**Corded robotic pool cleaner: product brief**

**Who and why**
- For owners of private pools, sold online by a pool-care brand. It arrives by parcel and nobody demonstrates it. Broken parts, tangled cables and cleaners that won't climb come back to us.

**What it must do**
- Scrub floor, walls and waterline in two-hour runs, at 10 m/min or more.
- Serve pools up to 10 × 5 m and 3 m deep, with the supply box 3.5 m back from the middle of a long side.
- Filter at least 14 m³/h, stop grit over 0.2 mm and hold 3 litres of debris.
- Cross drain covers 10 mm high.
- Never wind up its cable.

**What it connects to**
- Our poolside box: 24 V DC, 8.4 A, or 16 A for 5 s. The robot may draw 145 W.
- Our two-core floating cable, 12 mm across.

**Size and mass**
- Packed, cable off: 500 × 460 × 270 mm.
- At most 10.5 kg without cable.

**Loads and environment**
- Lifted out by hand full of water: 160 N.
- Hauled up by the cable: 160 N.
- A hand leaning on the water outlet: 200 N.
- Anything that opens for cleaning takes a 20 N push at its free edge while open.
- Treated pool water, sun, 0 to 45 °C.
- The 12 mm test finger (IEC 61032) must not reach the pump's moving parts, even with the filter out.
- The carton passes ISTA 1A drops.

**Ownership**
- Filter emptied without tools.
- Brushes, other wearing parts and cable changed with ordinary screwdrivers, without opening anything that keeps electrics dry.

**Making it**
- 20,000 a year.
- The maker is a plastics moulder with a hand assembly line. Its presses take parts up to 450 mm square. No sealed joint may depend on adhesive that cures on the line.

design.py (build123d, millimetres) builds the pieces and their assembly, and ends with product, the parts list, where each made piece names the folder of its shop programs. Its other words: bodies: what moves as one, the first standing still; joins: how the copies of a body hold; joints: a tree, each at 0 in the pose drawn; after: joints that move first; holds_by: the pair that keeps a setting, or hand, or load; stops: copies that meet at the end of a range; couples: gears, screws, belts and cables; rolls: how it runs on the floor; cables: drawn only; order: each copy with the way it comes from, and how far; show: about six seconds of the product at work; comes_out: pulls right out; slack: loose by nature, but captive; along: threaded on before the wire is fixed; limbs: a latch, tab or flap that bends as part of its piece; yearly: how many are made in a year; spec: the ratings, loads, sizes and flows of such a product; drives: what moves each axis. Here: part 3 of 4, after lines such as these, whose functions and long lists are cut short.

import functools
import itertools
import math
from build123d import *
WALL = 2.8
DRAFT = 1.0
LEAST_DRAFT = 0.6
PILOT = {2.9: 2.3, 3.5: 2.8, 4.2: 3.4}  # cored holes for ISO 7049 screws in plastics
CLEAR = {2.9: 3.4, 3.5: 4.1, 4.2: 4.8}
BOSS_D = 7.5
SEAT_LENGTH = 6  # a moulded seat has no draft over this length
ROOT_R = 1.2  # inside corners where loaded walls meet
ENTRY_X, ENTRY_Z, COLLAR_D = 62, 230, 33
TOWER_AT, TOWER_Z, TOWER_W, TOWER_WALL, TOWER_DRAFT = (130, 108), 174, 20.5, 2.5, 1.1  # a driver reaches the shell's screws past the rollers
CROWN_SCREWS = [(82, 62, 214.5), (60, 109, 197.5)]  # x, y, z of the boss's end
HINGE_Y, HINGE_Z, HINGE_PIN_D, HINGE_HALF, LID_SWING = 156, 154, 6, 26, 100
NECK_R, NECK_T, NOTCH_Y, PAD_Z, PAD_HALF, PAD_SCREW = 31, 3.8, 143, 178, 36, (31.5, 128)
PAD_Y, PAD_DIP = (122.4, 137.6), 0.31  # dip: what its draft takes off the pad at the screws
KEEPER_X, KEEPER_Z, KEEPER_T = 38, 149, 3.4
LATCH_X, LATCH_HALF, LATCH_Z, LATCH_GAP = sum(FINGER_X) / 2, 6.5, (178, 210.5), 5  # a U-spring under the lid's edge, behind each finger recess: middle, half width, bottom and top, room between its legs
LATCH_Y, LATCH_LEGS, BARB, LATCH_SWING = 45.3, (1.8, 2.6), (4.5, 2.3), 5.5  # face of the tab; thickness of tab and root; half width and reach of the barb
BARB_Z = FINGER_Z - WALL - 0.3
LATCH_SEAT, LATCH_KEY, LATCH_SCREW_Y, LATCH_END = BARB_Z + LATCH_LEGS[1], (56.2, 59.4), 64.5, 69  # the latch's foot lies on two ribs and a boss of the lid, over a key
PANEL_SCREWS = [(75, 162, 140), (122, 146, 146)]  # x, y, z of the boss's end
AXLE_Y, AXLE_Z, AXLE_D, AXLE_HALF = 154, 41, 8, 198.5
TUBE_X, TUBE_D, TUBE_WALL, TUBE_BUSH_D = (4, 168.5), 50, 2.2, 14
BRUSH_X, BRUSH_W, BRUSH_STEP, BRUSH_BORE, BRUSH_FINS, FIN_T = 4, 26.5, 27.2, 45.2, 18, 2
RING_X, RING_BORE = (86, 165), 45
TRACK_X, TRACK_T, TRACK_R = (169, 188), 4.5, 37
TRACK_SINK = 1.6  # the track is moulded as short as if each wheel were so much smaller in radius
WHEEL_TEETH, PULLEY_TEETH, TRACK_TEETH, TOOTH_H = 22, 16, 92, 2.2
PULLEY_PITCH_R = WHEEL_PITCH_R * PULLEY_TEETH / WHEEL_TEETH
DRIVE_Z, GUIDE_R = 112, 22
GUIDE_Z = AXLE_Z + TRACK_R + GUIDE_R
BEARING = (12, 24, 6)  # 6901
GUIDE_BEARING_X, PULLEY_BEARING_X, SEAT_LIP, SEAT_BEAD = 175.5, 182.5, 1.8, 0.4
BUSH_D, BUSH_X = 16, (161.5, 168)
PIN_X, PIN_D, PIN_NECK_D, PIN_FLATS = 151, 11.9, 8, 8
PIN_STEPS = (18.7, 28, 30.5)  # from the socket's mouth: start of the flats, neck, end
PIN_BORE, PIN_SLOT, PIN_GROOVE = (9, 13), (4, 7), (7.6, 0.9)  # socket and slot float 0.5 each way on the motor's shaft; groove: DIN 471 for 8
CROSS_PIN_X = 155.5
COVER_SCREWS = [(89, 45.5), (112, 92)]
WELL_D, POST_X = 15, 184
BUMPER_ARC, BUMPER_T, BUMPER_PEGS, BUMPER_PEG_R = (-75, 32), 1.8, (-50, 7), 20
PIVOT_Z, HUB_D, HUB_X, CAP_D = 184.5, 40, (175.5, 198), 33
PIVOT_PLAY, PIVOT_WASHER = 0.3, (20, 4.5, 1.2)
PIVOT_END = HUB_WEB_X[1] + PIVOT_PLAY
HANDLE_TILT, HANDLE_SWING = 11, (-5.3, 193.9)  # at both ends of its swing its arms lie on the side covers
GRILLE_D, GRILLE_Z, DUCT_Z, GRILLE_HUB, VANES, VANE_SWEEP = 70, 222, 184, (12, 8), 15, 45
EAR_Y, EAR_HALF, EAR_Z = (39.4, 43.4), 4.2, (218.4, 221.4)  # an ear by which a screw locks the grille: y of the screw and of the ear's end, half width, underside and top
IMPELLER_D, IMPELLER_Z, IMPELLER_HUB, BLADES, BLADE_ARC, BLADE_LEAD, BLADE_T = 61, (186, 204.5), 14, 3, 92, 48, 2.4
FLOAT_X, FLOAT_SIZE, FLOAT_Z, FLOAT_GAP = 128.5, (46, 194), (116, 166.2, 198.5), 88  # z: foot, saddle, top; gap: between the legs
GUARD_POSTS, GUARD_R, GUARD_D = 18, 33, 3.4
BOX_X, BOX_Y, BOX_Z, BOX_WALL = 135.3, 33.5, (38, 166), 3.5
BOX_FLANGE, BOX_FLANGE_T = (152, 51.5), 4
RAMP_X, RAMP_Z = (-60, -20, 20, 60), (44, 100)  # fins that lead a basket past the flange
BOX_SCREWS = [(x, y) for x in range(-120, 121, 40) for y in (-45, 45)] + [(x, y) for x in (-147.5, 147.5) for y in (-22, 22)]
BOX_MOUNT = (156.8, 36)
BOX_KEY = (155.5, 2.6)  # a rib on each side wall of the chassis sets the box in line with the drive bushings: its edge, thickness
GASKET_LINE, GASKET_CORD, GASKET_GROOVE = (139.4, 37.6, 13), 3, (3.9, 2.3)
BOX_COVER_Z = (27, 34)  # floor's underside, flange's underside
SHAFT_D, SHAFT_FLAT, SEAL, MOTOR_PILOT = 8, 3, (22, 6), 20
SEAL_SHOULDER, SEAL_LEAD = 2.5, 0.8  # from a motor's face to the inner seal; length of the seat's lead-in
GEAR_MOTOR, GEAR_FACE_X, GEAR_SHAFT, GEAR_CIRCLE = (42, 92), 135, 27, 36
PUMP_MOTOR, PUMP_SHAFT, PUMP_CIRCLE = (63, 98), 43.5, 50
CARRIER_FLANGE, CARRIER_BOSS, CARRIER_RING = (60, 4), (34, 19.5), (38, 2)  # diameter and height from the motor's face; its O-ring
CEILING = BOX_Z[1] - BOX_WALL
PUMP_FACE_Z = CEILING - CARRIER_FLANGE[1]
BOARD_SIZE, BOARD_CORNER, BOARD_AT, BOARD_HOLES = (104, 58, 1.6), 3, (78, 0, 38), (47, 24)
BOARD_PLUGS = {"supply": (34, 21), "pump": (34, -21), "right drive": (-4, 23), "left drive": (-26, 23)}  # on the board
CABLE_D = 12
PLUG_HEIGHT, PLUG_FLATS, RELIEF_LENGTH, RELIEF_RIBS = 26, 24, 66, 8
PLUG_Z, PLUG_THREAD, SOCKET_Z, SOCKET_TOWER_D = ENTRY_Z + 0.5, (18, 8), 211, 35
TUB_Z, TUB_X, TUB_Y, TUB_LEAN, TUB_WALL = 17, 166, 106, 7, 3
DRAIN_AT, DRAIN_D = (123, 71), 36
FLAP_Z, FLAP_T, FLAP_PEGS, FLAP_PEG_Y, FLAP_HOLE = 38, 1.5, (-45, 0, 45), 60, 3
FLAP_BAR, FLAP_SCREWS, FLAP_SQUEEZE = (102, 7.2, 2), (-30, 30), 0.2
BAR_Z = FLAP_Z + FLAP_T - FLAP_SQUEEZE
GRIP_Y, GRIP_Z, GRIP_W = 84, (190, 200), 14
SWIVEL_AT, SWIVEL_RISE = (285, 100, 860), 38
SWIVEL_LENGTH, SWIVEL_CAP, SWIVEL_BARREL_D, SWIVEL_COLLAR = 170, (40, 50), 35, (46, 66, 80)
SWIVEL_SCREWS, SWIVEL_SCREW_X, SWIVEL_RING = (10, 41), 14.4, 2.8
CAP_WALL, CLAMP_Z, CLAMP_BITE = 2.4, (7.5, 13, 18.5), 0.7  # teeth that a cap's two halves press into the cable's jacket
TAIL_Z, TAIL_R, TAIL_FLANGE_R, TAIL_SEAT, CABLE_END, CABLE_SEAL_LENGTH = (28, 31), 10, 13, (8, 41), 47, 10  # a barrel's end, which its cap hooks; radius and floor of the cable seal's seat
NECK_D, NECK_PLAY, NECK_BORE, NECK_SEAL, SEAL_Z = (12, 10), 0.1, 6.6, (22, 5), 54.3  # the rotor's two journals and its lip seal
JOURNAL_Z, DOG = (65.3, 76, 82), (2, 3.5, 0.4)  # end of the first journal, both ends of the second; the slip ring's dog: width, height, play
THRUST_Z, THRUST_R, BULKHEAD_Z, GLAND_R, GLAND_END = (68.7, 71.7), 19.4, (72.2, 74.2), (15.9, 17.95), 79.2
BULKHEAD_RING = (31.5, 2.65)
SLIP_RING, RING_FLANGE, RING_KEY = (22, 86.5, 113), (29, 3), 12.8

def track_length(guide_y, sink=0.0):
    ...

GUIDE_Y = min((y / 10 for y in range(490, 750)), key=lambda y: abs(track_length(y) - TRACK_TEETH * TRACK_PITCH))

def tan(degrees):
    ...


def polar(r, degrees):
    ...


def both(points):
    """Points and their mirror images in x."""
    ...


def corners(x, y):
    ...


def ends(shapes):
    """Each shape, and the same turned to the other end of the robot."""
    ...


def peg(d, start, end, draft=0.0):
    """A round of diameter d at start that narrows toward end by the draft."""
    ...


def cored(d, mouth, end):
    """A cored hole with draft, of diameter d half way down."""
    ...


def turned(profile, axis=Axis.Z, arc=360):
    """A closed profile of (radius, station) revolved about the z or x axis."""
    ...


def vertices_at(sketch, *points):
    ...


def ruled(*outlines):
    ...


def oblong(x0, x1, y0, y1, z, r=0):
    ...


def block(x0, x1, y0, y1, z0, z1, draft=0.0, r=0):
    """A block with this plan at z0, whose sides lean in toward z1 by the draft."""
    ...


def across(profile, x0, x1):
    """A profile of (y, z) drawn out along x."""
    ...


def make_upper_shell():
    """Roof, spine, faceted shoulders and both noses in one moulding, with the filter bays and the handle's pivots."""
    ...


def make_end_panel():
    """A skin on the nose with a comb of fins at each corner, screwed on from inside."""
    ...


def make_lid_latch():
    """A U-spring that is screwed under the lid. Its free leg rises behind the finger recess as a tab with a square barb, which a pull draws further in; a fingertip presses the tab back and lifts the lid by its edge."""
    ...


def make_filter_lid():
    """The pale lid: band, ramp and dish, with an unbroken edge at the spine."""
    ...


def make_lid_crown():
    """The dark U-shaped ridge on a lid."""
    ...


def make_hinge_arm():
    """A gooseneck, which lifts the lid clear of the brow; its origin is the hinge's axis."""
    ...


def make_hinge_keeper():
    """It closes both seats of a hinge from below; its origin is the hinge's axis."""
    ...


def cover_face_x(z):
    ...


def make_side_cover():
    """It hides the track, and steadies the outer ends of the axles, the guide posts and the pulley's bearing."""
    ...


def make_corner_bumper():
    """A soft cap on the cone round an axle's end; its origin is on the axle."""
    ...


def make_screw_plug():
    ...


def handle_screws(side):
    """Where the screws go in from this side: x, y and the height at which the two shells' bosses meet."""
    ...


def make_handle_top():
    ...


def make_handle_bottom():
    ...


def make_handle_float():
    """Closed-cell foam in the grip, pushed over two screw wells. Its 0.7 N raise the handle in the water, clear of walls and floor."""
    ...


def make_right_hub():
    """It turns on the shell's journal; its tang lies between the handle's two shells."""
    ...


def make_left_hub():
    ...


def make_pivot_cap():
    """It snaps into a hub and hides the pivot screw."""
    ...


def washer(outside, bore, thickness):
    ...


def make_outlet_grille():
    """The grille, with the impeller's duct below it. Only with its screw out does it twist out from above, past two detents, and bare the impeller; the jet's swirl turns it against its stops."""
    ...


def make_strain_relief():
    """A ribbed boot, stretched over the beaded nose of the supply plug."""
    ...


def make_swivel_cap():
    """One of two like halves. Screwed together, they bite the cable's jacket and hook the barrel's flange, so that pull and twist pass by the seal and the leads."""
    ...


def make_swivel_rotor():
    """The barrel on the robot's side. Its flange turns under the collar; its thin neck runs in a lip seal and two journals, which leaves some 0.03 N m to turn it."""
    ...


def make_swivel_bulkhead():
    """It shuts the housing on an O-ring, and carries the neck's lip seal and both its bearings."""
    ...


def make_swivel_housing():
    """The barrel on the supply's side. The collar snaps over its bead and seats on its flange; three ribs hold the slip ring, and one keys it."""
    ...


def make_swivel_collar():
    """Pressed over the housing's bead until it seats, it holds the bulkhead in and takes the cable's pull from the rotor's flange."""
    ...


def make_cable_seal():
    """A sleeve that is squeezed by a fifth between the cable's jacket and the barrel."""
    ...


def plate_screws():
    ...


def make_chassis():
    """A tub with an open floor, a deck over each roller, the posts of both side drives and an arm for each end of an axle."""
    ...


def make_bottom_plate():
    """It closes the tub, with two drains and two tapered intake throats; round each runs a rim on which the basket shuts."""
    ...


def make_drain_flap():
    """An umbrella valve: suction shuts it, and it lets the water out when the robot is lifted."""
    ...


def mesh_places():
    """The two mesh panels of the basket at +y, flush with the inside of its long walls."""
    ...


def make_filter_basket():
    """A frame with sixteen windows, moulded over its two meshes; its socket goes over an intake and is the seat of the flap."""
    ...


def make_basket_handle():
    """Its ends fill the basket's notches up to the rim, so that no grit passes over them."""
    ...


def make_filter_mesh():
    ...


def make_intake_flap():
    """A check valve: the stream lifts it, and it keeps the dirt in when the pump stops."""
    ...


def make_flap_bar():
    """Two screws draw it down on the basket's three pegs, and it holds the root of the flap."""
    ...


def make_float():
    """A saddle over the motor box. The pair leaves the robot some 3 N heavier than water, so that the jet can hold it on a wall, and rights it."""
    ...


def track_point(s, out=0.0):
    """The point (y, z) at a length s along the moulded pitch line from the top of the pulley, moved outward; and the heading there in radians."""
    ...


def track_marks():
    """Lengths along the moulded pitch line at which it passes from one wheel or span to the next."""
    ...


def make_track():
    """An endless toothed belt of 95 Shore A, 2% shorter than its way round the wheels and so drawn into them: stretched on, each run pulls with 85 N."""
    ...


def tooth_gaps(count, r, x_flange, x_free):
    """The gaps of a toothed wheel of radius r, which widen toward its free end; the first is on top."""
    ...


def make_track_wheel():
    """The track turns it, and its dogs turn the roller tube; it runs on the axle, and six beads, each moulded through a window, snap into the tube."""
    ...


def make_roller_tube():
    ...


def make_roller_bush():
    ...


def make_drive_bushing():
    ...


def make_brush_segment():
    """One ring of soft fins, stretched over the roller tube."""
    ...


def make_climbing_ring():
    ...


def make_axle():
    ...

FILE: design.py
def bearing_seat(x):
    """The seat of an outer ring that stands on a shoulder at x, from its mouth inward, with a bead that snaps over the ring."""
    r, end = BEARING[1] / 2 - 0.02, x + BEARING[2]
    return [(end + SEAT_LIP, r + 0.4), (end + 0.7, r - SEAT_BEAD), (end + 0.25, r - SEAT_BEAD), (end + 0.05, r), (x, r)]


def make_guide_wheel():
    x0, x1, seat, r = TRACK_X[0] - 0.4, TRACK_X[1] + 0.4, GUIDE_BEARING_X, BEARING[1] / 2 - 0.02
    end = seat + BEARING[2] + SEAT_LIP
    with BuildPart() as part:
        with BuildSketch() as section:
            Polygon((x0, GUIDE_R - 0.1), (seat, GUIDE_R), (x1, GUIDE_R - 0.15), (x1, GUIDE_R - 2.2), (seat, GUIDE_R - 2.4), (seat, r + 2.4), (end, r + 2.3), *bearing_seat(seat),
                    (seat, r - 2), (seat - 2.2, r - 2), (seat - 2.2, GUIDE_R - 2.4), (x0, GUIDE_R - 2.3), align=None)
            fillet(vertices_at(section, (seat, GUIDE_R - 2.4), (seat, r + 2.4), (seat - 2.2, GUIDE_R - 2.4)), ROOT_R)
        revolve(axis=Axis.X)
    return part.part


def make_drive_pulley():
    r, x0, x1, seat = PULLEY_PITCH_R - TRACK_T / 2, TRACK_X[0] - 0.2, TRACK_X[1] + 0.4, PULLEY_BEARING_X
    hub, web, ring = PIN_X + PIN_STEPS[0], PIN_X + PIN_STEPS[1], BEARING[1] / 2 - 0.02
    with BuildPart() as part:
        with BuildSketch() as section:
            Polygon((x0 - 1.8, r - 3.9), (x0 - 1.8, r + 4), (x0, r + 4), (x0, r), (x1, r - 0.22), (x1, r - 4.1), (web, r - 4.25), (web, ring + 2), (seat + BEARING[2] + SEAT_LIP, ring + 1.8),
                    *bearing_seat(seat), (seat, ring - 1.4), (web, ring - 1.5), (web, 0), (hub, 0), (hub, 8.6), (web - 2.4, 8.7), (web - 2.4, r - 4.1), align=None)
            fillet(vertices_at(section, (web, r - 4.25), (web, ring + 2), (web - 2.4, 8.7), (web - 2.4, r - 4.1)), ROOT_R)
        revolve(axis=Axis.X)
        add(tooth_gaps(PULLEY_TEETH, r, x0, x1), mode=Mode.SUBTRACT)
        with BuildSketch(Plane.YZ.offset(hub)):
            Circle(PIN_D / 2 + 0.06)
            Rectangle(PIN_D + 1, PIN_FLATS + 0.1, mode=Mode.INTERSECT)
        extrude(amount=web - hub, mode=Mode.SUBTRACT)
    return part.part


def make_drive_pin():
    """It couples a gear motor's cross pin to the pulley; z runs outward from the mouth of its socket."""
    flats, neck, end = PIN_STEPS
    r, small, groove = PIN_D / 2, PIN_NECK_D / 2, neck + 0.1
    with BuildPart() as part:
        with BuildSketch(Plane.XZ):
            Polygon((PIN_BORE[0] / 2 + 0.3, 0), (r - 0.4, 0), (r, 0.4), (r, neck - 0.4), (r - 0.4, neck), (small, neck), (small, groove), (PIN_GROOVE[0] / 2, groove), (PIN_GROOVE[0] / 2, groove + PIN_GROOVE[1]),
                    (small, groove + PIN_GROOVE[1]), (small, end - 0.4), (small - 0.4, end), (0, end), (0, PIN_BORE[1] + 1.6), (PIN_BORE[0] / 2, PIN_BORE[1]), (PIN_BORE[0] / 2, 0.3), align=None)
        revolve(axis=Axis.Z)
        with BuildSketch():
            Rectangle(PIN_D + 2, PIN_SLOT[0])
        extrude(amount=PIN_SLOT[1], mode=Mode.SUBTRACT)
        with BuildSketch(Plane.XY.offset(flats)):
            with GridLocations(PIN_FLATS + 4, 0, 2, 1):
                Rectangle(4, PIN_D)
        extrude(amount=neck - flats, mode=Mode.SUBTRACT)
    return part.part


# ---------------------------------------------------------------- motor unit

def box_form(out, z0, z1):
    """The box's inside grown by a distance, between two heights."""
    x, y = (v + out + (BOX_Z[1] - BOX_WALL - z0) * tan(LEAST_DRAFT) for v in (BOX_X, BOX_Y))
    return block(-x, x, -y, y, z0, z1, LEAST_DRAFT, 11 + out)


def gear_screws():
    return [(y, DRIVE_Z + z) for y, z in (polar(GEAR_CIRCLE / 2, a) for a in (45, 135, 225, 315))]


def pump_screws():
    return [polar(PUMP_CIRCLE / 2, a) for a in (45, 135, 225, 315)]


GEAR_HEAD_X = BOX_X + BOX_WALL + 0.9  # the faces under the gear motors' screw heads


SEAT_END = SEAL_SHOULDER + 2 * SEAL[1]


def seal_seat(mouth):
    """A shaft's bore as (radius, distance from the motor's face): the pilot, a shoulder, the parallel seat of two lip seals (DIN 3760, 22 H8) and its lead-in."""
    r = SEAL[0] / 2
    return [(MOTOR_PILOT / 2, SEAL_SHOULDER), (r, SEAL_SHOULDER), (r, SEAT_END), (r + 0.35 * (mouth - SEAT_END), mouth)]


def make_seal_carrier():
    """The pump motor is screwed to its flange with heat paste. Its boss holds the shaft's seals and stands in the pump's inflow, where it sheds the motor's 28 W at some 15 K."""
    (d, thick), (boss, high) = CARRIER_FLANGE, CARRIER_BOSS
    with BuildPart() as part:
        with BuildSketch(Plane.XZ):
            Polygon((MOTOR_PILOT / 2, 0), *seal_seat(high), (boss / 2 - 1, high), (boss / 2, high - 1), (boss / 2, thick), (d / 2, thick), (d / 2, 0), align=None)
        revolve(axis=Axis.Z)
        with Locations(*((x, y, thick) for x, y in pump_screws())):
            Hole(2.25)
    return part.part


def socket_tower(under):
    """The tower that carries the supply socket up to the shell's collar, taken in by a depth."""
    return peg(SOCKET_TOWER_D - 2 * under, (ENTRY_X, 0, SOCKET_Z - under), (ENTRY_X, 0, CEILING - 1 if under else BOX_Z[1] - 1), -DRAFT)

def make_motor_box():
    """The dry housing of all three motors, open below; each shaft leaves through two lip seals with grease between them, and each motor screw has an O-ring under its head."""
    (z0, z1), ceiling, flange = BOX_Z, CEILING, BOX_Z[0] + BOX_FLANGE_T
    gland = SEAT_END + SEAL_LEAD
    with BuildPart() as part:
        add(box_form(BOX_WALL, z0, z1))
        with BuildSketch(Plane.XY.offset(z0)):
            RectangleRounded(2 * BOX_FLANGE[0], 2 * BOX_FLANGE[1], 10)
            with Locations(*((x - math.copysign(6, x), y) for x, y in corners(*BOX_MOUNT))):
                SlotCenterToCenter(12, 10)
            RectangleRounded(2 * BOX_KEY[0] + 11, 11, 2)
        extrude(amount=BOX_FLANGE_T, taper=DRAFT)
        add([peg(BOSS_D, (x, y, z0 + 13), (x, y, z0 + 1), -DRAFT) for x, y in BOX_SCREWS])
        side = [x for x, y in BOX_SCREWS if y > BOX_Y]
        rib = [(BOX_Y + 2.5, flange - 1), (BOX_Y + 9, flange - 1), (BOX_Y + 8.8, z0 + 13), (BOX_Y + 7.6, z1 - 30), (BOX_Y + 2.5, z1 - 8)]
        add(ends([across(rib, x - 2, x + 2) & block(x - 1.55, x + 1.55, 30, 50, z0, z1, 0.51) for x in side]))
        add(ends([peg(SEAL[0] + 5.2, (BOX_X + 2, 0, DRIVE_Z), (GEAR_FACE_X + gland, 0, DRIVE_Z), LEAST_DRAFT)] + [peg(9.6, (BOX_X + 2, y, z), (GEAR_HEAD_X, y, z)) for y, z in gear_screws()]))
        ramp = [(BOX_Y + 2.5, flange - 1), (BOX_FLANGE[1] - 0.2, flange - 1), (BOX_FLANGE[1] - 0.25, RAMP_Z[0]), (BOX_Y + 2.5, RAMP_Z[1])]
        add(ends([across(ramp, x - 2, x + 2) & block(x - 1.3, x + 1.3, 30, 60, z0, z1, LEAST_DRAFT) for x in RAMP_X]))
        add(socket_tower(0))
        guard = [polar(GUARD_R, 360 * k / GUARD_POSTS) for k in range(GUARD_POSTS)]  # posts under the duct keep fingers out of the impeller
        add([peg(GUARD_D, (x, y, z1), (x, y, DUCT_Z - 1.5), LEAST_DRAFT) for x, y in guard])
        add([box_form(0, z0 - 1, ceiling), socket_tower(WALL)], mode=Mode.SUBTRACT)
        keeps = [sorted((s * (PLUG_FLATS / 2 + 0.1), s * (SOCKET_TOWER_D / 2 - 1))) for s in (1, -1)]  # two ribs keep the socket's nut from turning
        add([block(ENTRY_X - 1.1, ENTRY_X + 1.1, *y, SOCKET_Z - 1, SOCKET_Z - 10, DRAFT) for y in keeps])
        rail = [(BOX_X + 2, DRIVE_Z - 18), (GEAR_FACE_X, DRIVE_Z - 18), (GEAR_FACE_X, DRIVE_Z + 18), (GEAR_FACE_X - 0.5, ceiling), (BOX_X + 2, ceiling)]  # rails that square the gear motors
        add(ends([ruled(*([(x, y + s, z) for x, z in rail] for s in (-1.2, 1.2))) for y, z in gear_screws() if z > DRIVE_Z]))
        bore = [(0, -1), (MOTOR_PILOT / 2, -1), *seal_seat(gland), (0, gland)]
        holes = [turned(bore, Axis.X).translate((GEAR_FACE_X, 0, DRIVE_Z)), block(BOX_KEY[0] - 0.8, TUB_X, -BOX_KEY[1] / 2 - 0.05, BOX_KEY[1] / 2 + 0.05, z0, flange, -DRAFT)]
        holes += [peg(4.2, (GEAR_FACE_X - 1, y, z), (GEAR_HEAD_X, y, z)) + peg(6.4, (GEAR_HEAD_X - 0.75, y, z), (GEAR_HEAD_X + 1, y, z)) for y, z in gear_screws()]
        r, cord = CARRIER_RING[0] / 2, CARRIER_RING[1]
        groove = turned([(r - 0.1, ceiling), (r + 1.35 * cord, ceiling), (r + 1.3 * cord, ceiling + 0.75 * cord), (r, ceiling + 0.75 * cord)])
        holes = ends(holes) + [groove, peg(CARRIER_BOSS[0] + 0.2, (0, 0, z1), (0, 0, ceiling), -DRAFT), peg(20.4, (ENTRY_X, 0, SOCKET_Z - WALL), (ENTRY_X, 0, SOCKET_Z), -DRAFT)]
        holes += [peg(4.2, (x, y, ceiling), (x, y, z1)) + peg(6.4, (x, y, z1 - 0.75), (x, y, z1)) for x, y in pump_screws()]
        holes += [cored(PILOT[3.5] + 0.1, (x, y, z0), (x, y, z0 + 10.8)) for x, y in BOX_SCREWS] + [peg(CLEAR[4.2], (x, y, z0), (x, y, flange)) for x, y in corners(*BOX_MOUNT)]
        add(holes, mode=Mode.SUBTRACT)
    return part.part


def board_screws():
    return [(BOARD_AT[0] + x, y) for x, y in corners(*BOARD_HOLES)]


def make_box_cover():
    """It shuts the motor box on a round cord and carries the board."""
    (low, under), top = BOX_COVER_Z, BOX_Z[0]
    x, y, r = GASKET_LINE
    with BuildPart() as part:
        with BuildSketch(Plane.XY.offset(top)):
            RectangleRounded(2 * BOX_FLANGE[0] - 0.6, 2 * BOX_FLANGE[1], 10)
        extrude(amount=under - top, taper=DRAFT)
        add(block(-BOX_X - 1, BOX_X + 1, -BOX_Y - 1, BOX_Y + 1, top, top + 2, 8, 11))  # spigot
        add(block(-BOX_X - 1.4, BOX_X + 1.4, -BOX_Y - 1.4, BOX_Y + 1.4, under, low, 3, 11))
        add(block(-BOX_X + 1.6, BOX_X - 1.6, -BOX_Y + 1.6, BOX_Y - 1.6, top + 2, low + BOX_WALL, 3, 8), mode=Mode.SUBTRACT)
        with BuildSketch(Plane.XY.offset(top)):
            RectangleRounded(2 * x + GASKET_GROOVE[0], 2 * y + GASKET_GROOVE[0], r + GASKET_GROOVE[0] / 2)
            RectangleRounded(2 * x - GASKET_GROOVE[0], 2 * y - GASKET_GROOVE[0], r - GASKET_GROOVE[0] / 2, mode=Mode.SUBTRACT)
        extrude(amount=-GASKET_GROOVE[1], mode=Mode.SUBTRACT)
        add([peg(6.2, (u, v, BOARD_AT[2]), (u, v, low + 1), -DRAFT) for u, v in board_screws()])
        add([cored(PILOT[2.9] + 0.1, (u, v, BOARD_AT[2]), (u, v, low + 2.3)) for u, v in board_screws()], mode=Mode.SUBTRACT)
        with Locations(*((u, v, top) for u, v in BOX_SCREWS)):
            Hole(CLEAR[3.5] / 2, top - under)
    return part.part


def make_box_gasket():
    x, y, r = GASKET_LINE
    with BuildPart() as part:
        with BuildLine():
            add(oblong(-x, x, -y, y, 0, r))
        with BuildSketch(Plane.XZ):
            with Locations((x, 0)):
                Circle(GASKET_CORD / 2)
        sweep()
    return part.part


def make_control_board():
    with BuildPart() as part:
        with BuildSketch():
            RectangleRounded(*BOARD_SIZE[:2], BOARD_CORNER)
            with Locations(*corners(*BOARD_HOLES)):
                Circle(1.6, mode=Mode.SUBTRACT)
        extrude(amount=BOARD_SIZE[2])
    return part.part


def blade_z(angle):
    """Height of a blade's middle at an angle from its centre line: the leading edge is the lower."""
    return IMPELLER_Z[0] + 9 - BLADE_LEAD * angle / 360


def helicoid(r0, r1, a0, a1, below, above, z=blade_z):
    """A screw surface between two angles, thickened downward and upward."""
    angles = [a0 + (a1 - a0) * k / 8 for k in range(9)]
    return Solid.make_loft([Wire.make_polygon([(*polar(r, a), z(a) + h) for r, h in ((r0, -below), (r1, -below), (r1, above), (r0, above))]) for a in angles])


def make_impeller():
    """Three screw blades on a hub with a flat."""
    (z0, z1), r, tip = IMPELLER_Z, IMPELLER_HUB / 2, PUMP_FACE_Z + PUMP_SHAFT
    with BuildPart() as part:
        add([helicoid(r - 1, IMPELLER_D / 2, -BLADE_ARC / 2, BLADE_ARC / 2, BLADE_T / 2, BLADE_T / 2).rotate(Axis.Z, 360 * k / BLADES) for k in range(BLADES)])
        with BuildSketch(Plane.XZ):
            Polygon((0, z0), (r - 0.3, z0), (r, blade_z(0)), (r - 0.3, z1 - 0.6), (r - 0.9, z1), (0, z1), align=None)
        revolve(axis=Axis.Z)
        with BuildSketch(Plane.XY.offset(tip - SEAT_LENGTH)) as seat:
            Circle(SHAFT_D / 2 + 0.04)
            with Locations((SHAFT_FLAT + 2.04, 0)):
                Rectangle(4, SHAFT_D, mode=Mode.SUBTRACT)
        extrude(amount=SEAT_LENGTH, mode=Mode.SUBTRACT)
        extrude(seat.sketch, amount=z0 + SEAT_LENGTH - tip, taper=-LEAST_DRAFT, mode=Mode.SUBTRACT)
        with Locations((0, 0, z1)):
            Hole(2.25)
    return part.part


# ---------------------------------------------------------------- bought parts: threads, balls, seals and springs inside them are not drawn

def revolved(*profile):
    with BuildPart() as part:
        with BuildSketch(Plane.XZ):
            Polygon(*profile, align=None)
        revolve(axis=Axis.Z)
    return part.part


def pan_screw(d, length, head, high, point):
    with BuildPart() as part:
        add(revolved((0, -length), (d * (0.1 if point else 0.39), -length), (d / 2, -length + (0.8 if point else 0.12) * d), (d / 2, 0), (head / 2, 0), (head / 2, high / 2), (head * 0.32, high), (0, high)))
        with BuildSketch(Plane.XY.offset(high)):
            Rectangle(head * 0.55, d * 0.22)
            Rectangle(d * 0.22, head * 0.55)
        extrude(amount=-high * 0.65, mode=Mode.SUBTRACT)
    return part.part


@functools.cache
def tapping(d, length):
    return pan_screw(d, length, round(1.9 * d, 1), 0.83 * d, True)


@functools.cache
def machine_screw(d, length):
    return pan_screw(d, length, 2 * d, 0.775 * d, False)


def o_ring(bore, cord):
    with BuildPart() as part:
        Torus((bore + cord) / 2, cord / 2)
    return part.part


def make_cross_pin():
    """A slotted spring pin, ISO 8752."""
    with BuildPart() as part:
        add(revolved((0.9, 0), (1.3, 0), (1.5, 0.5), (1.5, 11.5), (1.3, 12), (0.9, 12)))
        add(block(0, 2, -0.15, 0.15, 0, 12), mode=Mode.SUBTRACT)
    return part.part


def lip_seal(shaft, outside, wide):
    """DIN 3760, with the oversize of its rubber jacket; the water is at +z."""
    r, big = shaft / 2, outside / 2
    return revolved((r, 0), (big - 0.4, 0), (big + 0.15, 0.6), (big + 0.15, wide), (big - 1.6, wide), (big - 1.6, 1.8), (r + 2, 1.8), (r + 2, wide - 1), (r, wide - 1))


def motor_case(d, length, steps, circle, thread):
    """A motor below z = 0 with its pilot, tapped face and the bore of its shaft; steps: (radius, depth) along the can."""
    with BuildPart() as part:
        add(revolved((SHAFT_D / 2 + 0.05, -20), (SHAFT_D / 2 + 0.05, 2), (MOTOR_PILOT / 2 - 0.05, 2), (MOTOR_PILOT / 2 - 0.05, 0), (d / 2, 0), *((r, -z) for r, z in steps), (steps[-1][0] - 2, -length), (0, -length), (0, -20)))
        with BuildSketch():
            with PolarLocations(circle / 2, 4, 45):
                Circle(thread / 2)
        extrude(amount=-8, mode=Mode.SUBTRACT)
    return part.part


def make_gear_motor():
    d, length = GEAR_MOTOR
    return motor_case(d, length, [(d / 2, 36), (d / 2 - 2, 36), (d / 2 - 2, length - 12), (d / 2, length - 12), (d / 2, length - 2)], GEAR_CIRCLE, 4)


def make_pump_motor():
    d, length = PUMP_MOTOR
    return motor_case(d, length, [(d / 2, 10), (d / 2 - 0.5, 10), (d / 2 - 0.5, length - 18), (d / 2, length - 18), (d / 2, length - 2)], PUMP_CIRCLE, 4)


def make_gear_motor_shaft():
    with BuildPart() as part:
        add(revolved((0, -19.9), (SHAFT_D / 2, -19.9), (SHAFT_D / 2, GEAR_SHAFT - 0.6), (SHAFT_D / 2 - 0.6, GEAR_SHAFT), (0, GEAR_SHAFT)))
        with Locations((0, 0, CROSS_PIN_X - GEAR_FACE_X)):
            Cylinder(1.49, SHAFT_D + 2, rotation=(0, 90, 0), mode=Mode.SUBTRACT)
    return part.part


def make_pump_shaft():
    with BuildPart() as part:
        add(revolved((0, -19.9), (SHAFT_D / 2, -19.9), (SHAFT_D / 2, PUMP_SHAFT - 0.4), (SHAFT_D / 2 - 0.4, PUMP_SHAFT), (2, PUMP_SHAFT), (2, PUMP_SHAFT - 10), (0, PUMP_SHAFT - 10)))
        add(block(SHAFT_FLAT, SHAFT_D, -4, 4, PUMP_SHAFT - 17, PUMP_SHAFT), mode=Mode.SUBTRACT)
    return part.part


def hexagon(z, high):
    with BuildPart() as part:
        with BuildSketch(Plane.XY.offset(z)):
            RegularPolygon(PLUG_FLATS / 2, 6, major_radius=False)
        extrude(amount=high)
    return part.part


def make_supply_plug():
    """The cable's own end: coupling nut, cable clamp and the nose for the boot."""
    (d, deep), top = PLUG_THREAD, PLUG_HEIGHT
    with BuildPart() as part:
        add(revolved((0, 0), (11.8, 0), (11.8, top - 2), (10.8, top), (8, top), (8, top + 5.6), (8.6, top + 6), (8.6, top + 7.5), (7.8, top + 9), (0, top + 9)))
        add([hexagon(0, 4), hexagon(6.5, 13)])
        add([peg(d, (0, 0, 0), (0, 0, deep)), peg(CABLE_D, (0, 0, deep + 4), (0, 0, top + 9))], mode=Mode.SUBTRACT)
    return part.part


SOCKET_TOP = PLUG_Z + PLUG_THREAD[1] - SOCKET_Z


def make_supply_socket():
    r = PLUG_THREAD[0] / 2
    with BuildPart() as part:
        add(revolved((0, -10), (10, -10), (10, 0), (r, 0), (r, SOCKET_TOP - 0.6), (r - 0.6, SOCKET_TOP), (r - 2.5, SOCKET_TOP), (r - 2.5, SOCKET_TOP - 10), (0, SOCKET_TOP - 10)))
        add(hexagon(0, 4))
    return part.part


def make_socket_nut():
    with BuildPart() as part:
        with BuildSketch():
            RegularPolygon(PLUG_FLATS / 2, 6, major_radius=False)
            Circle(10, mode=Mode.SUBTRACT)
        extrude(amount=6)
    return part.part


def make_desiccant():
    with BuildPart() as part:
        Box(70, 44, 14, align=(Align.CENTER, Align.CENTER, Align.MIN))
        fillet(part.edges(), 5)
    return part.part


def make_slip_ring_case():
    (d, z0, z1), (flange, thick) = SLIP_RING, RING_FLANGE
    with BuildPart() as part:
        add(revolved((3, z0), (flange / 2, z0), (flange / 2, z0 + thick - 0.6), (flange / 2 - 0.3, z0 + thick), (d / 2, z0 + thick), (d / 2, z1), (0, z1), (0, z0 + 20), (3, z0 + 20)))
        add(block(RING_KEY - 0.2, flange, -0.95, 0.95, z0, z1), mode=Mode.SUBTRACT)
    return part.part


def make_slip_ring_rotor():
    """Its dog lies loose in the slot of the neck, so that it takes neither pull nor bending."""
    width, high, play = DOG
    low = JOURNAL_Z[2] + 2 * play
    with BuildPart() as part:
        add([peg(5.6, (0, 0, low), (0, 0, SLIP_RING[1] + 19.8)), block(-4.8, 4.8, -width / 2, width / 2, low, low + high)])
    return part.part


# ---------------------------------------------------------------- assembly

PAIR = (Rot(0, 0, 180), Rot(0, 0, 0))  # copy 1 is the front or left one, copy 2 the rear or right one
UP, DOWN, OUT, IN = (180, 0, 0), (0, 0, 0), (0, 90, 0), (0, -90, 0)  # a screw that points up or down; +z turned outward or inward at +x
HANDLE = Location((0, 0, PIVOT_Z), (HANDLE_TILT, 0, 0))
SWIVEL = Location(SWIVEL_AT, (0, 90 - SWIVEL_RISE, 0)) * Rot(0, 0, -55)
SWIVEL_ENDS = (SWIVEL, SWIVEL * Location((0, 0, SWIVEL_LENGTH), (180, 0, 0)))
CAP_HALVES = [end * side for end in SWIVEL_ENDS for side in PAIR]
MOULDED_PITCH = track_length(GUIDE_Y, TRACK_SINK) / TRACK_TEETH
WHEEL_PHASE = -math.degrees(track_point(MOULDED_PITCH * round(sum(track_marks()[4:6]) / 2 / MOULDED_PITCH))[1]) % (360 / WHEEL_TEETH)
ROLLERS = [side * Location((0, s * AXLE_Y, AXLE_Z), (-s * WHEEL_PHASE, 0, 0)) for side in PAIR for s in (1, -1)]
GUIDES = [side * Pos(0, s * GUIDE_Y, GUIDE_Z) for side in PAIR for s in (1, -1)]
DRIVES = [side * Pos(0, 0, DRIVE_Z) for side in PAIR]


def copies(part, places):
    return [place * part for place in places]


def paired(part, *places):
    return [side * place * part for side in PAIR for place in places or [Location()]]


if __name__ == "__main__":
    bore, outer, width = BEARING
    bearing_seats = [at * Location((GUIDE_BEARING_X, 0, 0), OUT) for at in GUIDES] + [at * Location((PULLEY_BEARING_X, 0, 0), OUT) for at in DRIVES]
    gear_face, pump_face, hinge = Location((GEAR_FACE_X, 0, DRIVE_Z), OUT), Pos(0, 0, PUMP_FACE_Z), Pos(0, HINGE_Y, HINGE_Z)
    assembly = Compound(children=[
        Location() * make_chassis(),  # Chassis-1
        Location() * make_bottom_plate(),  # Bottom plate-1
        *copies(tapping(3.5, 13), [Location((x, y, TUB_Z - TUB_WALL), UP) for x, y in plate_screws()]),  # Plate screw
        *paired(make_drain_flap(), Pos(*DRAIN_AT, TUB_Z - TUB_WALL)),  # Drain flap
        Location() * make_motor_box(),  # Motor box-1
        Location() * make_box_cover(),  # Box cover-1
        Pos(0, 0, BOX_Z[0] - GASKET_GROOVE[1] / 2) * make_box_gasket(),  # Box gasket-1
        *copies(tapping(3.5, 13), [Location((x, y, BOX_COVER_Z[1]), UP) for x, y in BOX_SCREWS]),  # Box screw
        *copies(tapping(4.2, 16), [Pos(x, y, BOX_Z[0] + BOX_FLANGE_T) for x, y in corners(*BOX_MOUNT)]),  # Mount screw
        Pos(BOARD_AT) * make_control_board(),  # Control board-1
        *copies(tapping(2.9, 9.5), [Pos(x, y, BOARD_AT[2] + BOARD_SIZE[2]) for x, y in board_screws()]),  # Board screw
        Pos(-BOARD_AT[0], 0, BOX_COVER_Z[0] + BOX_WALL) * make_desiccant(),  # Desiccant bag-1
        *paired(make_gear_motor(), gear_face),  # Gear motor
        *paired(make_gear_motor_shaft(), gear_face),  # Gear motor shaft
        *paired(machine_screw(4, 10), *(Location((GEAR_HEAD_X, y, z), OUT) for y, z in gear_screws())),  # Gear motor screw, thread lock
        *paired(o_ring(4, 1), *(Location((GEAR_HEAD_X - 0.375, y, z), OUT) for y, z in gear_screws())),  # Gear screw O-ring
        pump_face * make_pump_motor(),  # Pump motor-1
        pump_face * make_pump_shaft(),  # Pump motor shaft-1
        pump_face * make_seal_carrier(),  # Seal carrier-1
        Pos(0, 0, CEILING + 0.375 * CARRIER_RING[1]) * o_ring(*CARRIER_RING),  # Carrier O-ring-1
        *copies(machine_screw(4, 14), [Pos(x, y, BOX_Z[1]) for x, y in pump_screws()]),  # Pump motor screw, thread lock
        *copies(o_ring(4, 1), [Pos(x, y, BOX_Z[1] - 0.375) for x, y in pump_screws()]),  # Pump screw O-ring
        *copies(lip_seal(SHAFT_D, *SEAL), [face * Pos(0, 0, SEAL_SHOULDER + k * SEAL[1]) for k in (0, 1) for face in (PAIR[0] * gear_face, gear_face, pump_face)]),  # Lip seal
        Location() * make_impeller(),  # Impeller-1
        Pos(0, 0, IMPELLER_Z[1]) * machine_screw(4, 10),  # Impeller screw, thread lock-1
        Pos(ENTRY_X, 0, SOCKET_Z) * make_supply_socket(),  # Supply socket-1
        Pos(ENTRY_X, 0, SOCKET_Z - WALL - 6) * make_socket_nut(),  # Socket nut-1
        Pos(ENTRY_X, 0, PLUG_Z) * make_supply_plug(),  # Supply plug-1
        Pos(ENTRY_X, 0, PLUG_Z + PLUG_HEIGHT) * make_strain_relief(),  # Strain relief-1
        *paired(make_filter_basket()),  # Filter basket
        *paired(make_filter_mesh(), *mesh_places()),  # Filter mesh
        *paired(make_basket_handle(), Pos(0, GRIP_Y, GRIP_Z[0])),  # Basket handle
        *paired(make_intake_flap(), Pos(0, FLAP_PEG_Y, FLAP_Z)),  # Intake flap
        *paired(make_flap_bar(), Pos(0, FLAP_PEG_Y, BAR_Z)),  # Flap bar
        *paired(tapping(2.9, 9.5), *(Pos(x, FLAP_PEG_Y, BAR_Z + FLAP_BAR[2]) for x in FLAP_SCREWS)),  # Flap screw
        Location() * make_upper_shell(),  # Upper shell-1
        *copies(tapping(4.2, 16), [Location((x, y, TOWER_Z - TOWER_WALL), UP) for x, y in corners(*TOWER_AT)]),  # Shell screw
        *paired(make_end_panel()),  # End panel
        *paired(tapping(3.5, 9.5), *(Location((x, y, z - 2.4), UP) for x, y, z in both(PANEL_SCREWS))),  # Panel screw
        Location() * make_outlet_grille(),  # Outlet grille-1
        Pos(0, EAR_Y[0], EAR_Z[1]) * tapping(2.9, 9.5),  # Grille screw-1
        *paired(make_float(), Pos(FLOAT_X, 0, 0)),  # Float
        *paired(make_filter_lid()),  # Filter lid
        *paired(make_lid_crown()),  # Lid crown
        *paired(tapping(3.5, 9.5), *(Location((x, y, z - 2.2), UP) for x, y, z in both(CROWN_SCREWS))),  # Crown screw
        *paired(make_lid_latch(), Pos(LATCH_X, 0, 0), Pos(-LATCH_X, 0, 0)),  # Lid latch
        *paired(tapping(2.9, 9.5), *(Location((x, LATCH_SCREW_Y, BARB_Z), UP) for x in (LATCH_X, -LATCH_X))),  # Latch screw
        *paired(make_hinge_arm(), hinge),  # Hinge arm
        *paired(tapping(3.5, 13), *(Location((x, y, PAD_Z - NECK_T + PAD_DIP - 0.02), UP) for x, y in both([PAD_SCREW]))),  # Lid screw
        *paired(make_hinge_keeper(), hinge),  # Hinge keeper
        *paired(tapping(3.5, 13), *(Location((x, HINGE_Y - 5, KEEPER_Z - KEEPER_T), UP) for x in (KEEPER_X, -KEEPER_X))),  # Keeper screw
        HANDLE * make_left_hub(),  # Left hub-1
        HANDLE * make_right_hub(),  # Right hub-1
        HANDLE * make_handle_top(),  # Handle top-1
        HANDLE * make_handle_bottom(),  # Handle bottom-1
        HANDLE * make_handle_float(),  # Handle float-1
        *copies(tapping(2.9, 9.5), [HANDLE * Location((x, y, z + 2 * side), way) for side, way in ((1, DOWN), (-1, UP)) for x, y, z in handle_screws(side)]),  # Handle screw
        *paired(washer(*PIVOT_WASHER), Location((PIVOT_END, 0, PIVOT_Z), OUT)),  # Pivot washer
        *paired(tapping(4.2, 16), Location((PIVOT_END + PIVOT_WASHER[2], 0, PIVOT_Z), OUT)),  # Pivot screw
        *copies(make_pivot_cap(), [HANDLE * side * Location((HUB_X[1], 0, 0), OUT) for side in PAIR]),  # Pivot cap
        *paired(make_axle(), Location((0, AXLE_Y, AXLE_Z), OUT)),  # Axle
        *copies(make_roller_tube(), ROLLERS),  # Roller tube
        *copies(make_roller_bush(), [at * Location((TUBE_X[0], 0, 0), OUT) for at in ROLLERS]),  # Roller bush
        *copies(make_brush_segment(), [at * Location((BRUSH_X + k * BRUSH_STEP, 0, 0), (k * 180 / BRUSH_FINS, 0, 0)) for at in ROLLERS for k in range(3)]),  # Brush segment
        *copies(make_climbing_ring(), [at * Pos(RING_X[0], 0, 0) for at in ROLLERS]),  # Climbing ring
        *copies(make_track_wheel(), ROLLERS),  # Track wheel
        *paired(make_track(), Pos(TRACK_X[0], 0, 0)),  # Track
        *copies(make_guide_wheel(), GUIDES),  # Guide wheel
        *copies(make_drive_pulley(), DRIVES),  # Drive pulley
        *copies(washer(15.8, bore, width), bearing_seats),  # Bearing inner ring
        *copies(washer(outer, 16.4, width), bearing_seats),  # Bearing outer ring
        *copies(make_drive_bushing(), [at * Location((BUSH_X[1], 0, 0), IN) for at in DRIVES]),  # Drive bushing
        *copies(make_drive_pin(), [at * Location((PIN_X, 0, 0), OUT) for at in DRIVES]),  # Drive pin
        *copies(make_cross_pin(), [at * Pos(CROSS_PIN_X, 0, -6) for at in DRIVES]),  # Cross pin
        *copies(washer(11.4, PIN_GROOVE[0], 0.8), [at * Location((PIN_X + PIN_STEPS[1] + 0.15, 0, 0), OUT) for at in DRIVES]),  # Snap ring
        *paired(make_side_cover()),  # Side cover
        *paired(tapping(4.2, 16), *(Location((POST_X + 2.5, y, z), OUT) for y, z in both(COVER_SCREWS))),  # Cover screw
        *paired(washer(9, 4.3, 0.5), *(Location((AXLE_HALF + 2.5, y, AXLE_Z), OUT) for y in (AXLE_Y, -AXLE_Y))),  # Wave washer
        *paired(machine_screw(4, 10), *(Location((AXLE_HALF + 3, y, AXLE_Z), OUT) for y in (AXLE_Y, -AXLE_Y))),  # Axle screw
        *paired(make_screw_plug(), *(Location((cover_face_x(z) - 1.2, y, z), OUT) for y, z in both(COVER_SCREWS[1:]))),  # Screw plug
        *paired(make_corner_bumper(), *(Location((0, s * AXLE_Y, AXLE_Z), (90 - s * (90 - sum(BUMPER_ARC) / 2), 0, 0)) for s in (1, -1))),  # Corner bumper
        SWIVEL * make_swivel_rotor(),  # Swivel rotor-1
        SWIVEL_ENDS[1] * make_swivel_housing(),  # Swivel housing-1
        SWIVEL * make_swivel_collar(),  # Swivel collar-1
        SWIVEL * make_swivel_bulkhead(),  # Swivel bulkhead-1
        SWIVEL * Location((0, 0, SEAL_Z + NECK_SEAL[1]), UP) * lip_seal(NECK_D[0], *NECK_SEAL),  # Swivel lip seal-1
        SWIVEL * Pos(0, 0, GLAND_END - 0.7 * BULKHEAD_RING[1]) * o_ring(*BULKHEAD_RING),  # Swivel O-ring-1
        SWIVEL * make_slip_ring_case(),  # Slip ring case-1
        SWIVEL * make_slip_ring_rotor(),  # Slip ring rotor-1
        *copies(make_swivel_cap(), CAP_HALVES),  # Swivel cap
        *copies(make_cable_seal(), [at * Pos(0, 0, TAIL_SEAT[1] - CABLE_SEAL_LENGTH) for at in SWIVEL_ENDS]),  # Cable seal
        *copies(tapping(2.9, 9.5), [at * Location((SWIVEL_SCREW_X, CAP_WALL, z), (-90, 0, 0)) for at in CAP_HALVES for z in SWIVEL_SCREWS]),  # Swivel screw
    ])


# ---------------------------------------------------------------- product

NAVY, PALE, BLACK, WHITE, GREY = "#22305c plastic", "#a3b5c8 plastic", "#1a1a1c plastic", "#e8e8e2 plastic", "#9aa6b4 plastic"
STAINLESS = "stainless steel 316"
MADE = {
    "Chassis": ("ABS", "#1b2238 plastic"), "Bottom plate": ("ABS", "#1b2238 plastic"), "Drain flap": ("rubber EPDM", "black rubber"),
    "Motor box": ("PBT-GF30", BLACK), "Box cover": ("PBT-GF30", BLACK), "Box gasket": ("rubber EPDM", "black rubber"), "Control board": ("FR4", "green plastic"),
    "Seal carrier": ("aluminium 6061-T6", "aluminium"), "Impeller": ("PP-GF30", BLACK), "Strain relief": ("TPU", BLACK),
    "Filter basket": ("PP", GREY), "Filter mesh": ("fabric", "white fabric"), "Basket handle": ("PP", GREY), "Intake flap": ("silicone", "#d8dce0 plastic"), "Flap bar": ("PP", GREY),
    "Upper shell": ("ASA", NAVY), "End panel": ("ASA", PALE), "Outlet grille": ("PP-GF30", BLACK), "Float": ("foam", WHITE),
    "Filter lid": ("ASA", PALE), "Lid crown": ("ASA", NAVY), "Lid latch": ("acetal (POM)", BLACK), "Hinge arm": ("acetal (POM)", BLACK), "Hinge keeper": ("acetal (POM)", BLACK),
    "Left hub": ("ASA", NAVY), "Right hub": ("ASA", NAVY), "Handle top": ("ASA", NAVY), "Handle bottom": ("ASA", NAVY),
    "Handle float": ("foam", WHITE), "Pivot cap": ("ASA", PALE),
    "Axle": (STAINLESS, "stainless steel"), "Roller tube": ("PP", "#3a3c40 plastic"), "Roller bush": ("acetal (POM)", BLACK), "Brush segment": ("TPE", "#2a2b2e plastic"),
    "Track wheel": ("acetal (POM)", "#3a3c40 plastic"), "Track": ("TPU", "#2e3032 plastic"),
    "Climbing ring": ("foam", "#b9bcbe plastic"),  # open-cell PVA, which soaks and grips; the floats are closed-cell PP, and the mesh is woven PP of 150 microns
    "Guide wheel": ("acetal (POM)", WHITE), "Drive pulley": ("acetal (POM)", WHITE), "Drive bushing": ("acetal (POM)", WHITE), "Drive pin": (STAINLESS, "stainless steel"),
    "Side cover": ("ASA", NAVY), "Screw plug": ("TPE", NAVY), "Corner bumper": ("TPU", "#34363a plastic"),
    "Swivel rotor": ("acetal (POM)", GREY), "Swivel housing": ("acetal (POM)", GREY), "Swivel collar": ("acetal (POM)", GREY),
    "Swivel bulkhead": ("acetal (POM)", GREY), "Swivel cap": ("ASA", GREY), "Cable seal": ("rubber EPDM", "black rubber"),  # the swivel floats in the sun: its acetal is a UV-stabilised grade
}
FASTENERS = {
    "TAPPING 2.9x9.5": ["Board screw", "Handle screw", "Flap screw", "Latch screw", "Swivel screw", "Grille screw"], "TAPPING 3.5x9.5": ["Panel screw", "Crown screw"],
    "TAPPING 3.5x13": ["Plate screw", "Box screw", "Lid screw", "Keeper screw"], "TAPPING 4.2x16": ["Mount screw", "Shell screw", "Pivot screw", "Cover screw"],
    "ISO7045 M4x10": ["Gear motor screw, thread lock", "Impeller screw, thread lock", "Axle screw"], "ISO7045 M4x14": ["Pump motor screw, thread lock"],
    "slotted spring pin ISO 8752 3 x 12, A2": ["Cross pin"], "DIN137 M4": ["Wave washer"],
    "BEARING 6901": ["Bearing inner ring", "Bearing outer ring"], "fender washer M4 x 20 x 1.2, A4": ["Pivot washer"], "retaining ring DIN 471 8 x 0.8, A4": ["Snap ring"],
}

GEAR_MOTOR_NAME = "planetary gear motor 42 mm, 24 V 20 W, 88:1, brushed with suppression, Hall encoder, hard-chromed and ground stainless shaft"
PUMP_MOTOR_NAME = "DC motor 63 mm, 24 V 80 W, 2800 rpm, brushed with suppression, thermal cut-out, ball bearings, hard-chromed and ground stainless shaft"
SLIP_RING_NAME = "slip ring capsule 22 mm, 2 ways, 30 V 10 A"
SIDES, HALVES, FACES = ("left", "right"), ("front left", "rear left", "rear right", "front right"), ("front", "rear")


def of(piece, *numbers):
    return [f"{piece}-{n}" for n in numbers]


def run(piece, count, k=0):
    """The k-th run of so many copies."""
    return of(piece, *range(k * count + 1, (k + 1) * count + 1))


def thread(d, pitch, start, end, male=False):
    return {"male": male, "d": d, "pitch": pitch, "from": list(start), "to": list(end)}


def face_threads(circle, d, pitch):
    return [thread(d, pitch, (*polar(circle / 2, a), 0), (*polar(circle / 2, a), -8)) for a in (45, 135, 225, 315)]


def put(names, way=None, travel=30, **more):
    return {"put": [names] if isinstance(names, str) else names, **({"from": list(way), "travel": travel} if way else {}), **more}


def on_swivel(z, x=0):
    return list((SWIVEL * Pos(x, 0, z)).position)


def plug(name, dx=0.0):
    return [BOARD_AT[0] + BOARD_PLUGS[name][0] + dx, BOARD_PLUGS[name][1], BOARD_AT[2] + BOARD_SIZE[2]]


def lead(d, colour, *points):
    return {"d": d, "finish": f"{colour} plastic", "through": [["frame", list(at), list(way)] for at, way in points]}


ABOVE, BELOW = (0, 0, 1), (0, 0, -1)
ALONG_SWIVEL = [b - a for a, b in zip(on_swivel(0), on_swivel(1))]
BACK_SWIVEL = [-v for v in ALONG_SWIVEL]
OVER_HANDLE = (0, *polar(1, 90 + HANDLE_TILT))
UNDER_HANDLE = [-v for v in OVER_HANDLE]
SIGNS = list(enumerate((-1, 1)))  # the two sides or ends, each with the sign of its x or y
HALF_SIGNS = list(enumerate([(-1, -1), (-1, 1), (1, 1), (1, -1)]))
GEAR_SPEED = 384  # degrees a second at the pulley: 0.2 m/s at the rollers


def motor_unit_steps():
    """The seals are greased, and go on after the motors, over a sleeve that covers the shaft's cross hole or flat."""
    steps = [put("Motor box-1"), put("Supply socket-1", ABOVE), put("Socket nut-1", BELOW, 180)]
    for k, s in SIGNS:
        steps += [{"put": [f"Gear motor-{k + 1}", f"Gear motor shaft-{k + 1}"], "path": [[-s * (GEAR_SHAFT + 3), 0, 0], [0, 0, -110]]},
                  put(run("Gear screw O-ring", 4, k), (s, 0, 0)), put(run("Gear motor screw, thread lock", 4, k), (s, 0, 0)),
                  *(put(seal, (s, 0, 0)) for seal in of("Lip seal", k + 1, k + 4)), put(f"Cross pin-{k + 1}", ABOVE)]
    pump = [put(["Pump motor-1", "Pump motor shaft-1"]), put("Seal carrier-1", ABOVE, 50), *(put(seal, ABOVE, 50) for seal in of("Lip seal", 3, 6))]
    cover = [put("Box cover-1"), put("Box gasket-1", ABOVE), put("Control board-1", ABOVE), put(run("Board screw", 4), ABOVE), put("Desiccant bag-1", ABOVE)]
    return steps + [put("Carrier O-ring-1", BELOW, 140), {"group": "pump", "steps": pump}, put("@pump", BELOW, 180), put(run("Pump screw O-ring", 4), ABOVE), put(run("Pump motor screw, thread lock", 4), ABOVE),
                    {"group": "box cover", "steps": cover}, put("@box cover", BELOW, 40), put(run("Box screw", len(BOX_SCREWS)), BELOW),
                    put("Impeller-1", ABOVE), put("Impeller screw, thread lock-1", ABOVE)]


def basket_steps(k):
    n = k + 1
    return [put(run("Filter mesh", 2, k)), put(f"Filter basket-{n}", BELOW, 200), put(f"Intake flap-{n}", ABOVE, 190), put(f"Flap bar-{n}", ABOVE, 190), put(run("Flap screw", 2, k), ABOVE, 190), put(f"Basket handle-{n}", ABOVE)]


def shell_steps():
    steps = [put("Upper shell-1"), put(run("Float", 2), BELOW, 130)]
    for k, s in SIGNS:
        n, hub = k + 1, f"{SIDES[k].title()} hub-1"
        steps += [put(f"End panel-{n}", ABOVE, 100), put(run("Panel screw", 4, k), BELOW),
                  put(f"Hinge arm-{n}", BELOW, 90), put(f"Hinge keeper-{n}", BELOW, 70), put(run("Keeper screw", 2, k), BELOW),
                  {"group": f"{FACES[k]} lid", "steps": [put(f"Filter lid-{n}"), put(f"Lid crown-{n}", ABOVE), put(run("Crown screw", 4, k), BELOW),
                                                         put(run("Lid latch", 2, k), BELOW), put(run("Latch screw", 2, k), BELOW)]},
                  {"put": [f"@{FACES[k]} lid"], "path": [[0, s * 1.2, 1.5], [0, 0, 60]]}, put(run("Lid screw", 2, k), BELOW),
                  put(hub, (s, 0, 0)), *(put(f"{piece}-{n}", (s, 0, 0)) for piece in ("Pivot washer", "Pivot screw", "Pivot cap"))]
    return steps + [put("Handle bottom-1", UNDER_HANDLE, 140), put("Handle float-1", OVER_HANDLE, 60), put("Handle top-1", OVER_HANDLE, 100), put(run("Handle screw", 4), OVER_HANDLE), put(run("Handle screw", 4, 1), UNDER_HANDLE)]


def roller_steps(k):
    steps = [put(f"Axle-{k + 1}")]
    for h, (s, end) in HALF_SIGNS:
        if end == SIGNS[k][1]:
            half = [put(f"Roller tube-{h + 1}"), *(put(name, (-s, 0, 0), 170) for name in [f"Climbing ring-{h + 1}", *run("Brush segment", 3, h)[::-1], f"Roller bush-{h + 1}"]), put(f"Track wheel-{h + 1}", (s, 0, 0))]
            steps += [{"group": f"{HALVES[h]} half", "steps": half}, put(f"@{HALVES[h]} half", (s, 0, 0), 210)]
    return steps


def side_steps(k):
    n, out = k + 1, (SIGNS[k][1], 0, 0)
    bearing = lambda b: put([f"Bearing inner ring-{b}", f"Bearing outer ring-{b}"], out)
    steps = [put(f"{piece}-{n}", out, 45) for piece in ("Drive bushing", "Drive pin", "Drive pulley", "Snap ring")] + [bearing(4 + n)]
    for g in (2 * k + 1, 2 * k + 2):
        steps += [{"group": f"{HALVES[g - 1]} guide", "steps": [put(f"Guide wheel-{g}"), bearing(g)]}, put(f"@{HALVES[g - 1]} guide", out, 45)]
    return steps + [put(f"Track-{n}", in_place="wound"), put(f"Side cover-{n}", out, 45), put(run("Cover screw", 4, k), out, 45), put(run("Wave washer", 2, k), out), put(run("Axle screw", 2, k), out),
                    put(run("Screw plug", 2, k), out), put(run("Corner bumper", 2, k), out)]


def swivel_steps():
    bulkhead = [put("Swivel bulkhead-1"), put("Swivel lip seal-1", BACK_SWIVEL), put("Swivel O-ring-1", ALONG_SWIVEL)]
    steps = [put("Swivel housing-1"), put(["Slip ring case-1", "Slip ring rotor-1"], BACK_SWIVEL, 60), {"group": "bulkhead", "steps": bulkhead}, put("@bulkhead", BACK_SWIVEL),
             put("Swivel rotor-1", BACK_SWIVEL, 40), put("Swivel collar-1", BACK_SWIVEL, 60), put("Cable seal-1", BACK_SWIVEL), put("Cable seal-2", ALONG_SWIVEL)]
    sideways = [list((at * Pos(0, 1, 0)).position - at.position) for at in CAP_HALVES]
    return steps + [put(f"Swivel cap-{k + 1}", way) for k, way in enumerate(sideways)] + [put(run("Swivel screw", 2, k), way) for k, way in enumerate(sideways)]


def latches(k, angle=LATCH_SWING):
    return {f"{FACES[k]} {side} latch": angle for side in SIDES}


def unlatched(k):
    """Before a lid opens both its tabs are pressed back; the handle is swung off the rear lid."""
    return {**({"handle": 120} if k else {}), **latches(k)}


GEAR_REAR = GEAR_FACE_X - GEAR_MOTOR[1] + 6  # where a gear motor's leads leave it
LATCH_ROOT = (LATCH_Y + LATCH_LEGS[0] / 2, LATCH_Z[0] + LATCH_LEGS[1] + 0.5)  # y, z

product = {
    "name": "Corded robotic pool cleaner",
    "yearly": 20000,
    "pieces": {
        **{name: {"folder": name.lower().replace(" ", "_"), "material": material, "finish": finish} for name, (material, finish) in MADE.items()},
        **{name: {"bought": part, "material": STAINLESS, "finish": "stainless steel"} for part, names in FASTENERS.items() for name in names},
        **{name: {"bought": f"ORING {size}", "material": "rubber EPDM", "finish": "black rubber"}
           for name, size in (("Gear screw O-ring", "4x1"), ("Pump screw O-ring", "4x1"), ("Carrier O-ring", "38x2"), ("Swivel O-ring", "31.5x2.65"))},
        "Gear motor": {"bought": GEAR_MOTOR_NAME, "finish": "zinc steel", "grams": 560, "threads": face_threads(GEAR_CIRCLE, 4, 0.7)},
        "Gear motor shaft": {"bought": GEAR_MOTOR_NAME, "material": STAINLESS, "finish": "stainless steel", "grams": 20},
        "Pump motor": {"bought": PUMP_MOTOR_NAME, "finish": "zinc steel", "grams": 1260, "threads": face_threads(PUMP_CIRCLE, 4, 0.7)},
        "Pump motor shaft": {"bought": PUMP_MOTOR_NAME, "material": STAINLESS, "finish": "stainless steel", "grams": 20, "threads": [thread(4, 0.7, (0, 0, PUMP_SHAFT), (0, 0, PUMP_SHAFT - 10))]},
        "Lip seal": {"bought": "radial shaft seal 8 x 22 x 6, pressure type BABSL 5 bar, FKM, stainless spring, greased", "material": "rubber FKM", "finish": "black rubber", "grams": 3},
        "Swivel lip seal": {"bought": "radial shaft seal 12 x 22 x 5, low friction, FKM, stainless spring, greased", "material": "rubber FKM", "finish": "black rubber", "grams": 2},
        "Supply socket": {"bought": "panel socket M20 x 1.5 with face seal, 2 poles, keyed, 30 V 20 A, IP68", "material": "PA6", "finish": BLACK, "grams": 16,
                          "threads": [thread(20, 1.5, (0, 0, 0), (0, 0, -10), True), thread(PLUG_THREAD[0], 1, (0, 0, SOCKET_TOP), (0, 0, SOCKET_TOP - PLUG_THREAD[1] - 2), True)]},
        "Socket nut": {"bought": "gland lock nut M20 x 1.5", "material": "PA6", "finish": BLACK, "grams": 2, "threads": [thread(20, 1.5, (0, 0, 0), (0, 0, 6))]},
        "Supply plug": {"bought": "cable plug with M18 x 1 coupling nut, cable clamp and boot nose, 2 poles, keyed, 30 V 20 A, IP68", "material": "PA6", "finish": BLACK, "grams": 16,
                        "threads": [thread(PLUG_THREAD[0], 1, (0, 0, 0), (0, 0, PLUG_THREAD[1]))]},
        "Desiccant bag": {"bought": "silica gel bag 30 g, self-adhesive", "material": "fabric", "finish": WHITE, "grams": 30},
        "Slip ring case": {"bought": SLIP_RING_NAME, "material": "PBT-GF30", "finish": BLACK, "grams": 20},
        "Slip ring rotor": {"bought": SLIP_RING_NAME, "material": "PBT-GF30", "finish": BLACK, "grams": 2},
    },
    "bodies": {
        "frame": ["Chassis-1"],
        **{f"{side} pulley": [f"{piece}-{k + 1}" for piece in ("Gear motor shaft", "Cross pin", "Drive pin", "Snap ring", "Drive pulley")] + [f"Bearing outer ring-{k + 5}"] for k, side in enumerate(SIDES)},
        **{f"{half} guide": [f"Guide wheel-{k + 1}", f"Bearing outer ring-{k + 1}"] for k, half in enumerate(HALVES)},
        **{f"{half} roller": [f"{piece}-{k + 1}" for piece in ("Roller tube", "Roller bush", "Climbing ring", "Track wheel")] + run("Brush segment", 3, k) for k, half in enumerate(HALVES)},
        "impeller": ["Impeller-1", "Pump motor shaft-1", "Impeller screw, thread lock-1"],
        "handle": ["Handle bottom-1", "Handle top-1", "Handle float-1", "Left hub-1", "Right hub-1", *run("Pivot cap", 2), *run("Handle screw", 8)],
        **{f"{face} lid": [f"{piece}-{k + 1}" for piece in ("Filter lid", "Lid crown", "Hinge arm")] + run("Crown screw", 4, k) + run("Lid screw", 2, k) + run("Lid latch", 2, k) + run("Latch screw", 2, k) for k, face in enumerate(FACES)},
        **{f"{face} basket": [f"{piece}-{k + 1}" for piece in ("Filter basket", "Basket handle", "Intake flap", "Flap bar")] + run("Filter mesh", 2, k) + run("Flap screw", 2, k) for k, face in enumerate(FACES)},
        "swivel rotor": ["Swivel rotor-1", "Slip ring rotor-1", "Cable seal-1", *run("Swivel cap", 2), *run("Swivel screw", 4)],
        "swivel housing": ["Swivel housing-1", "Swivel collar-1", "Swivel bulkhead-1", "Swivel lip seal-1", "Swivel O-ring-1", "Slip ring case-1", "Cable seal-2", *run("Swivel cap", 2, 1), *run("Swivel screw", 4, 1)],
    },
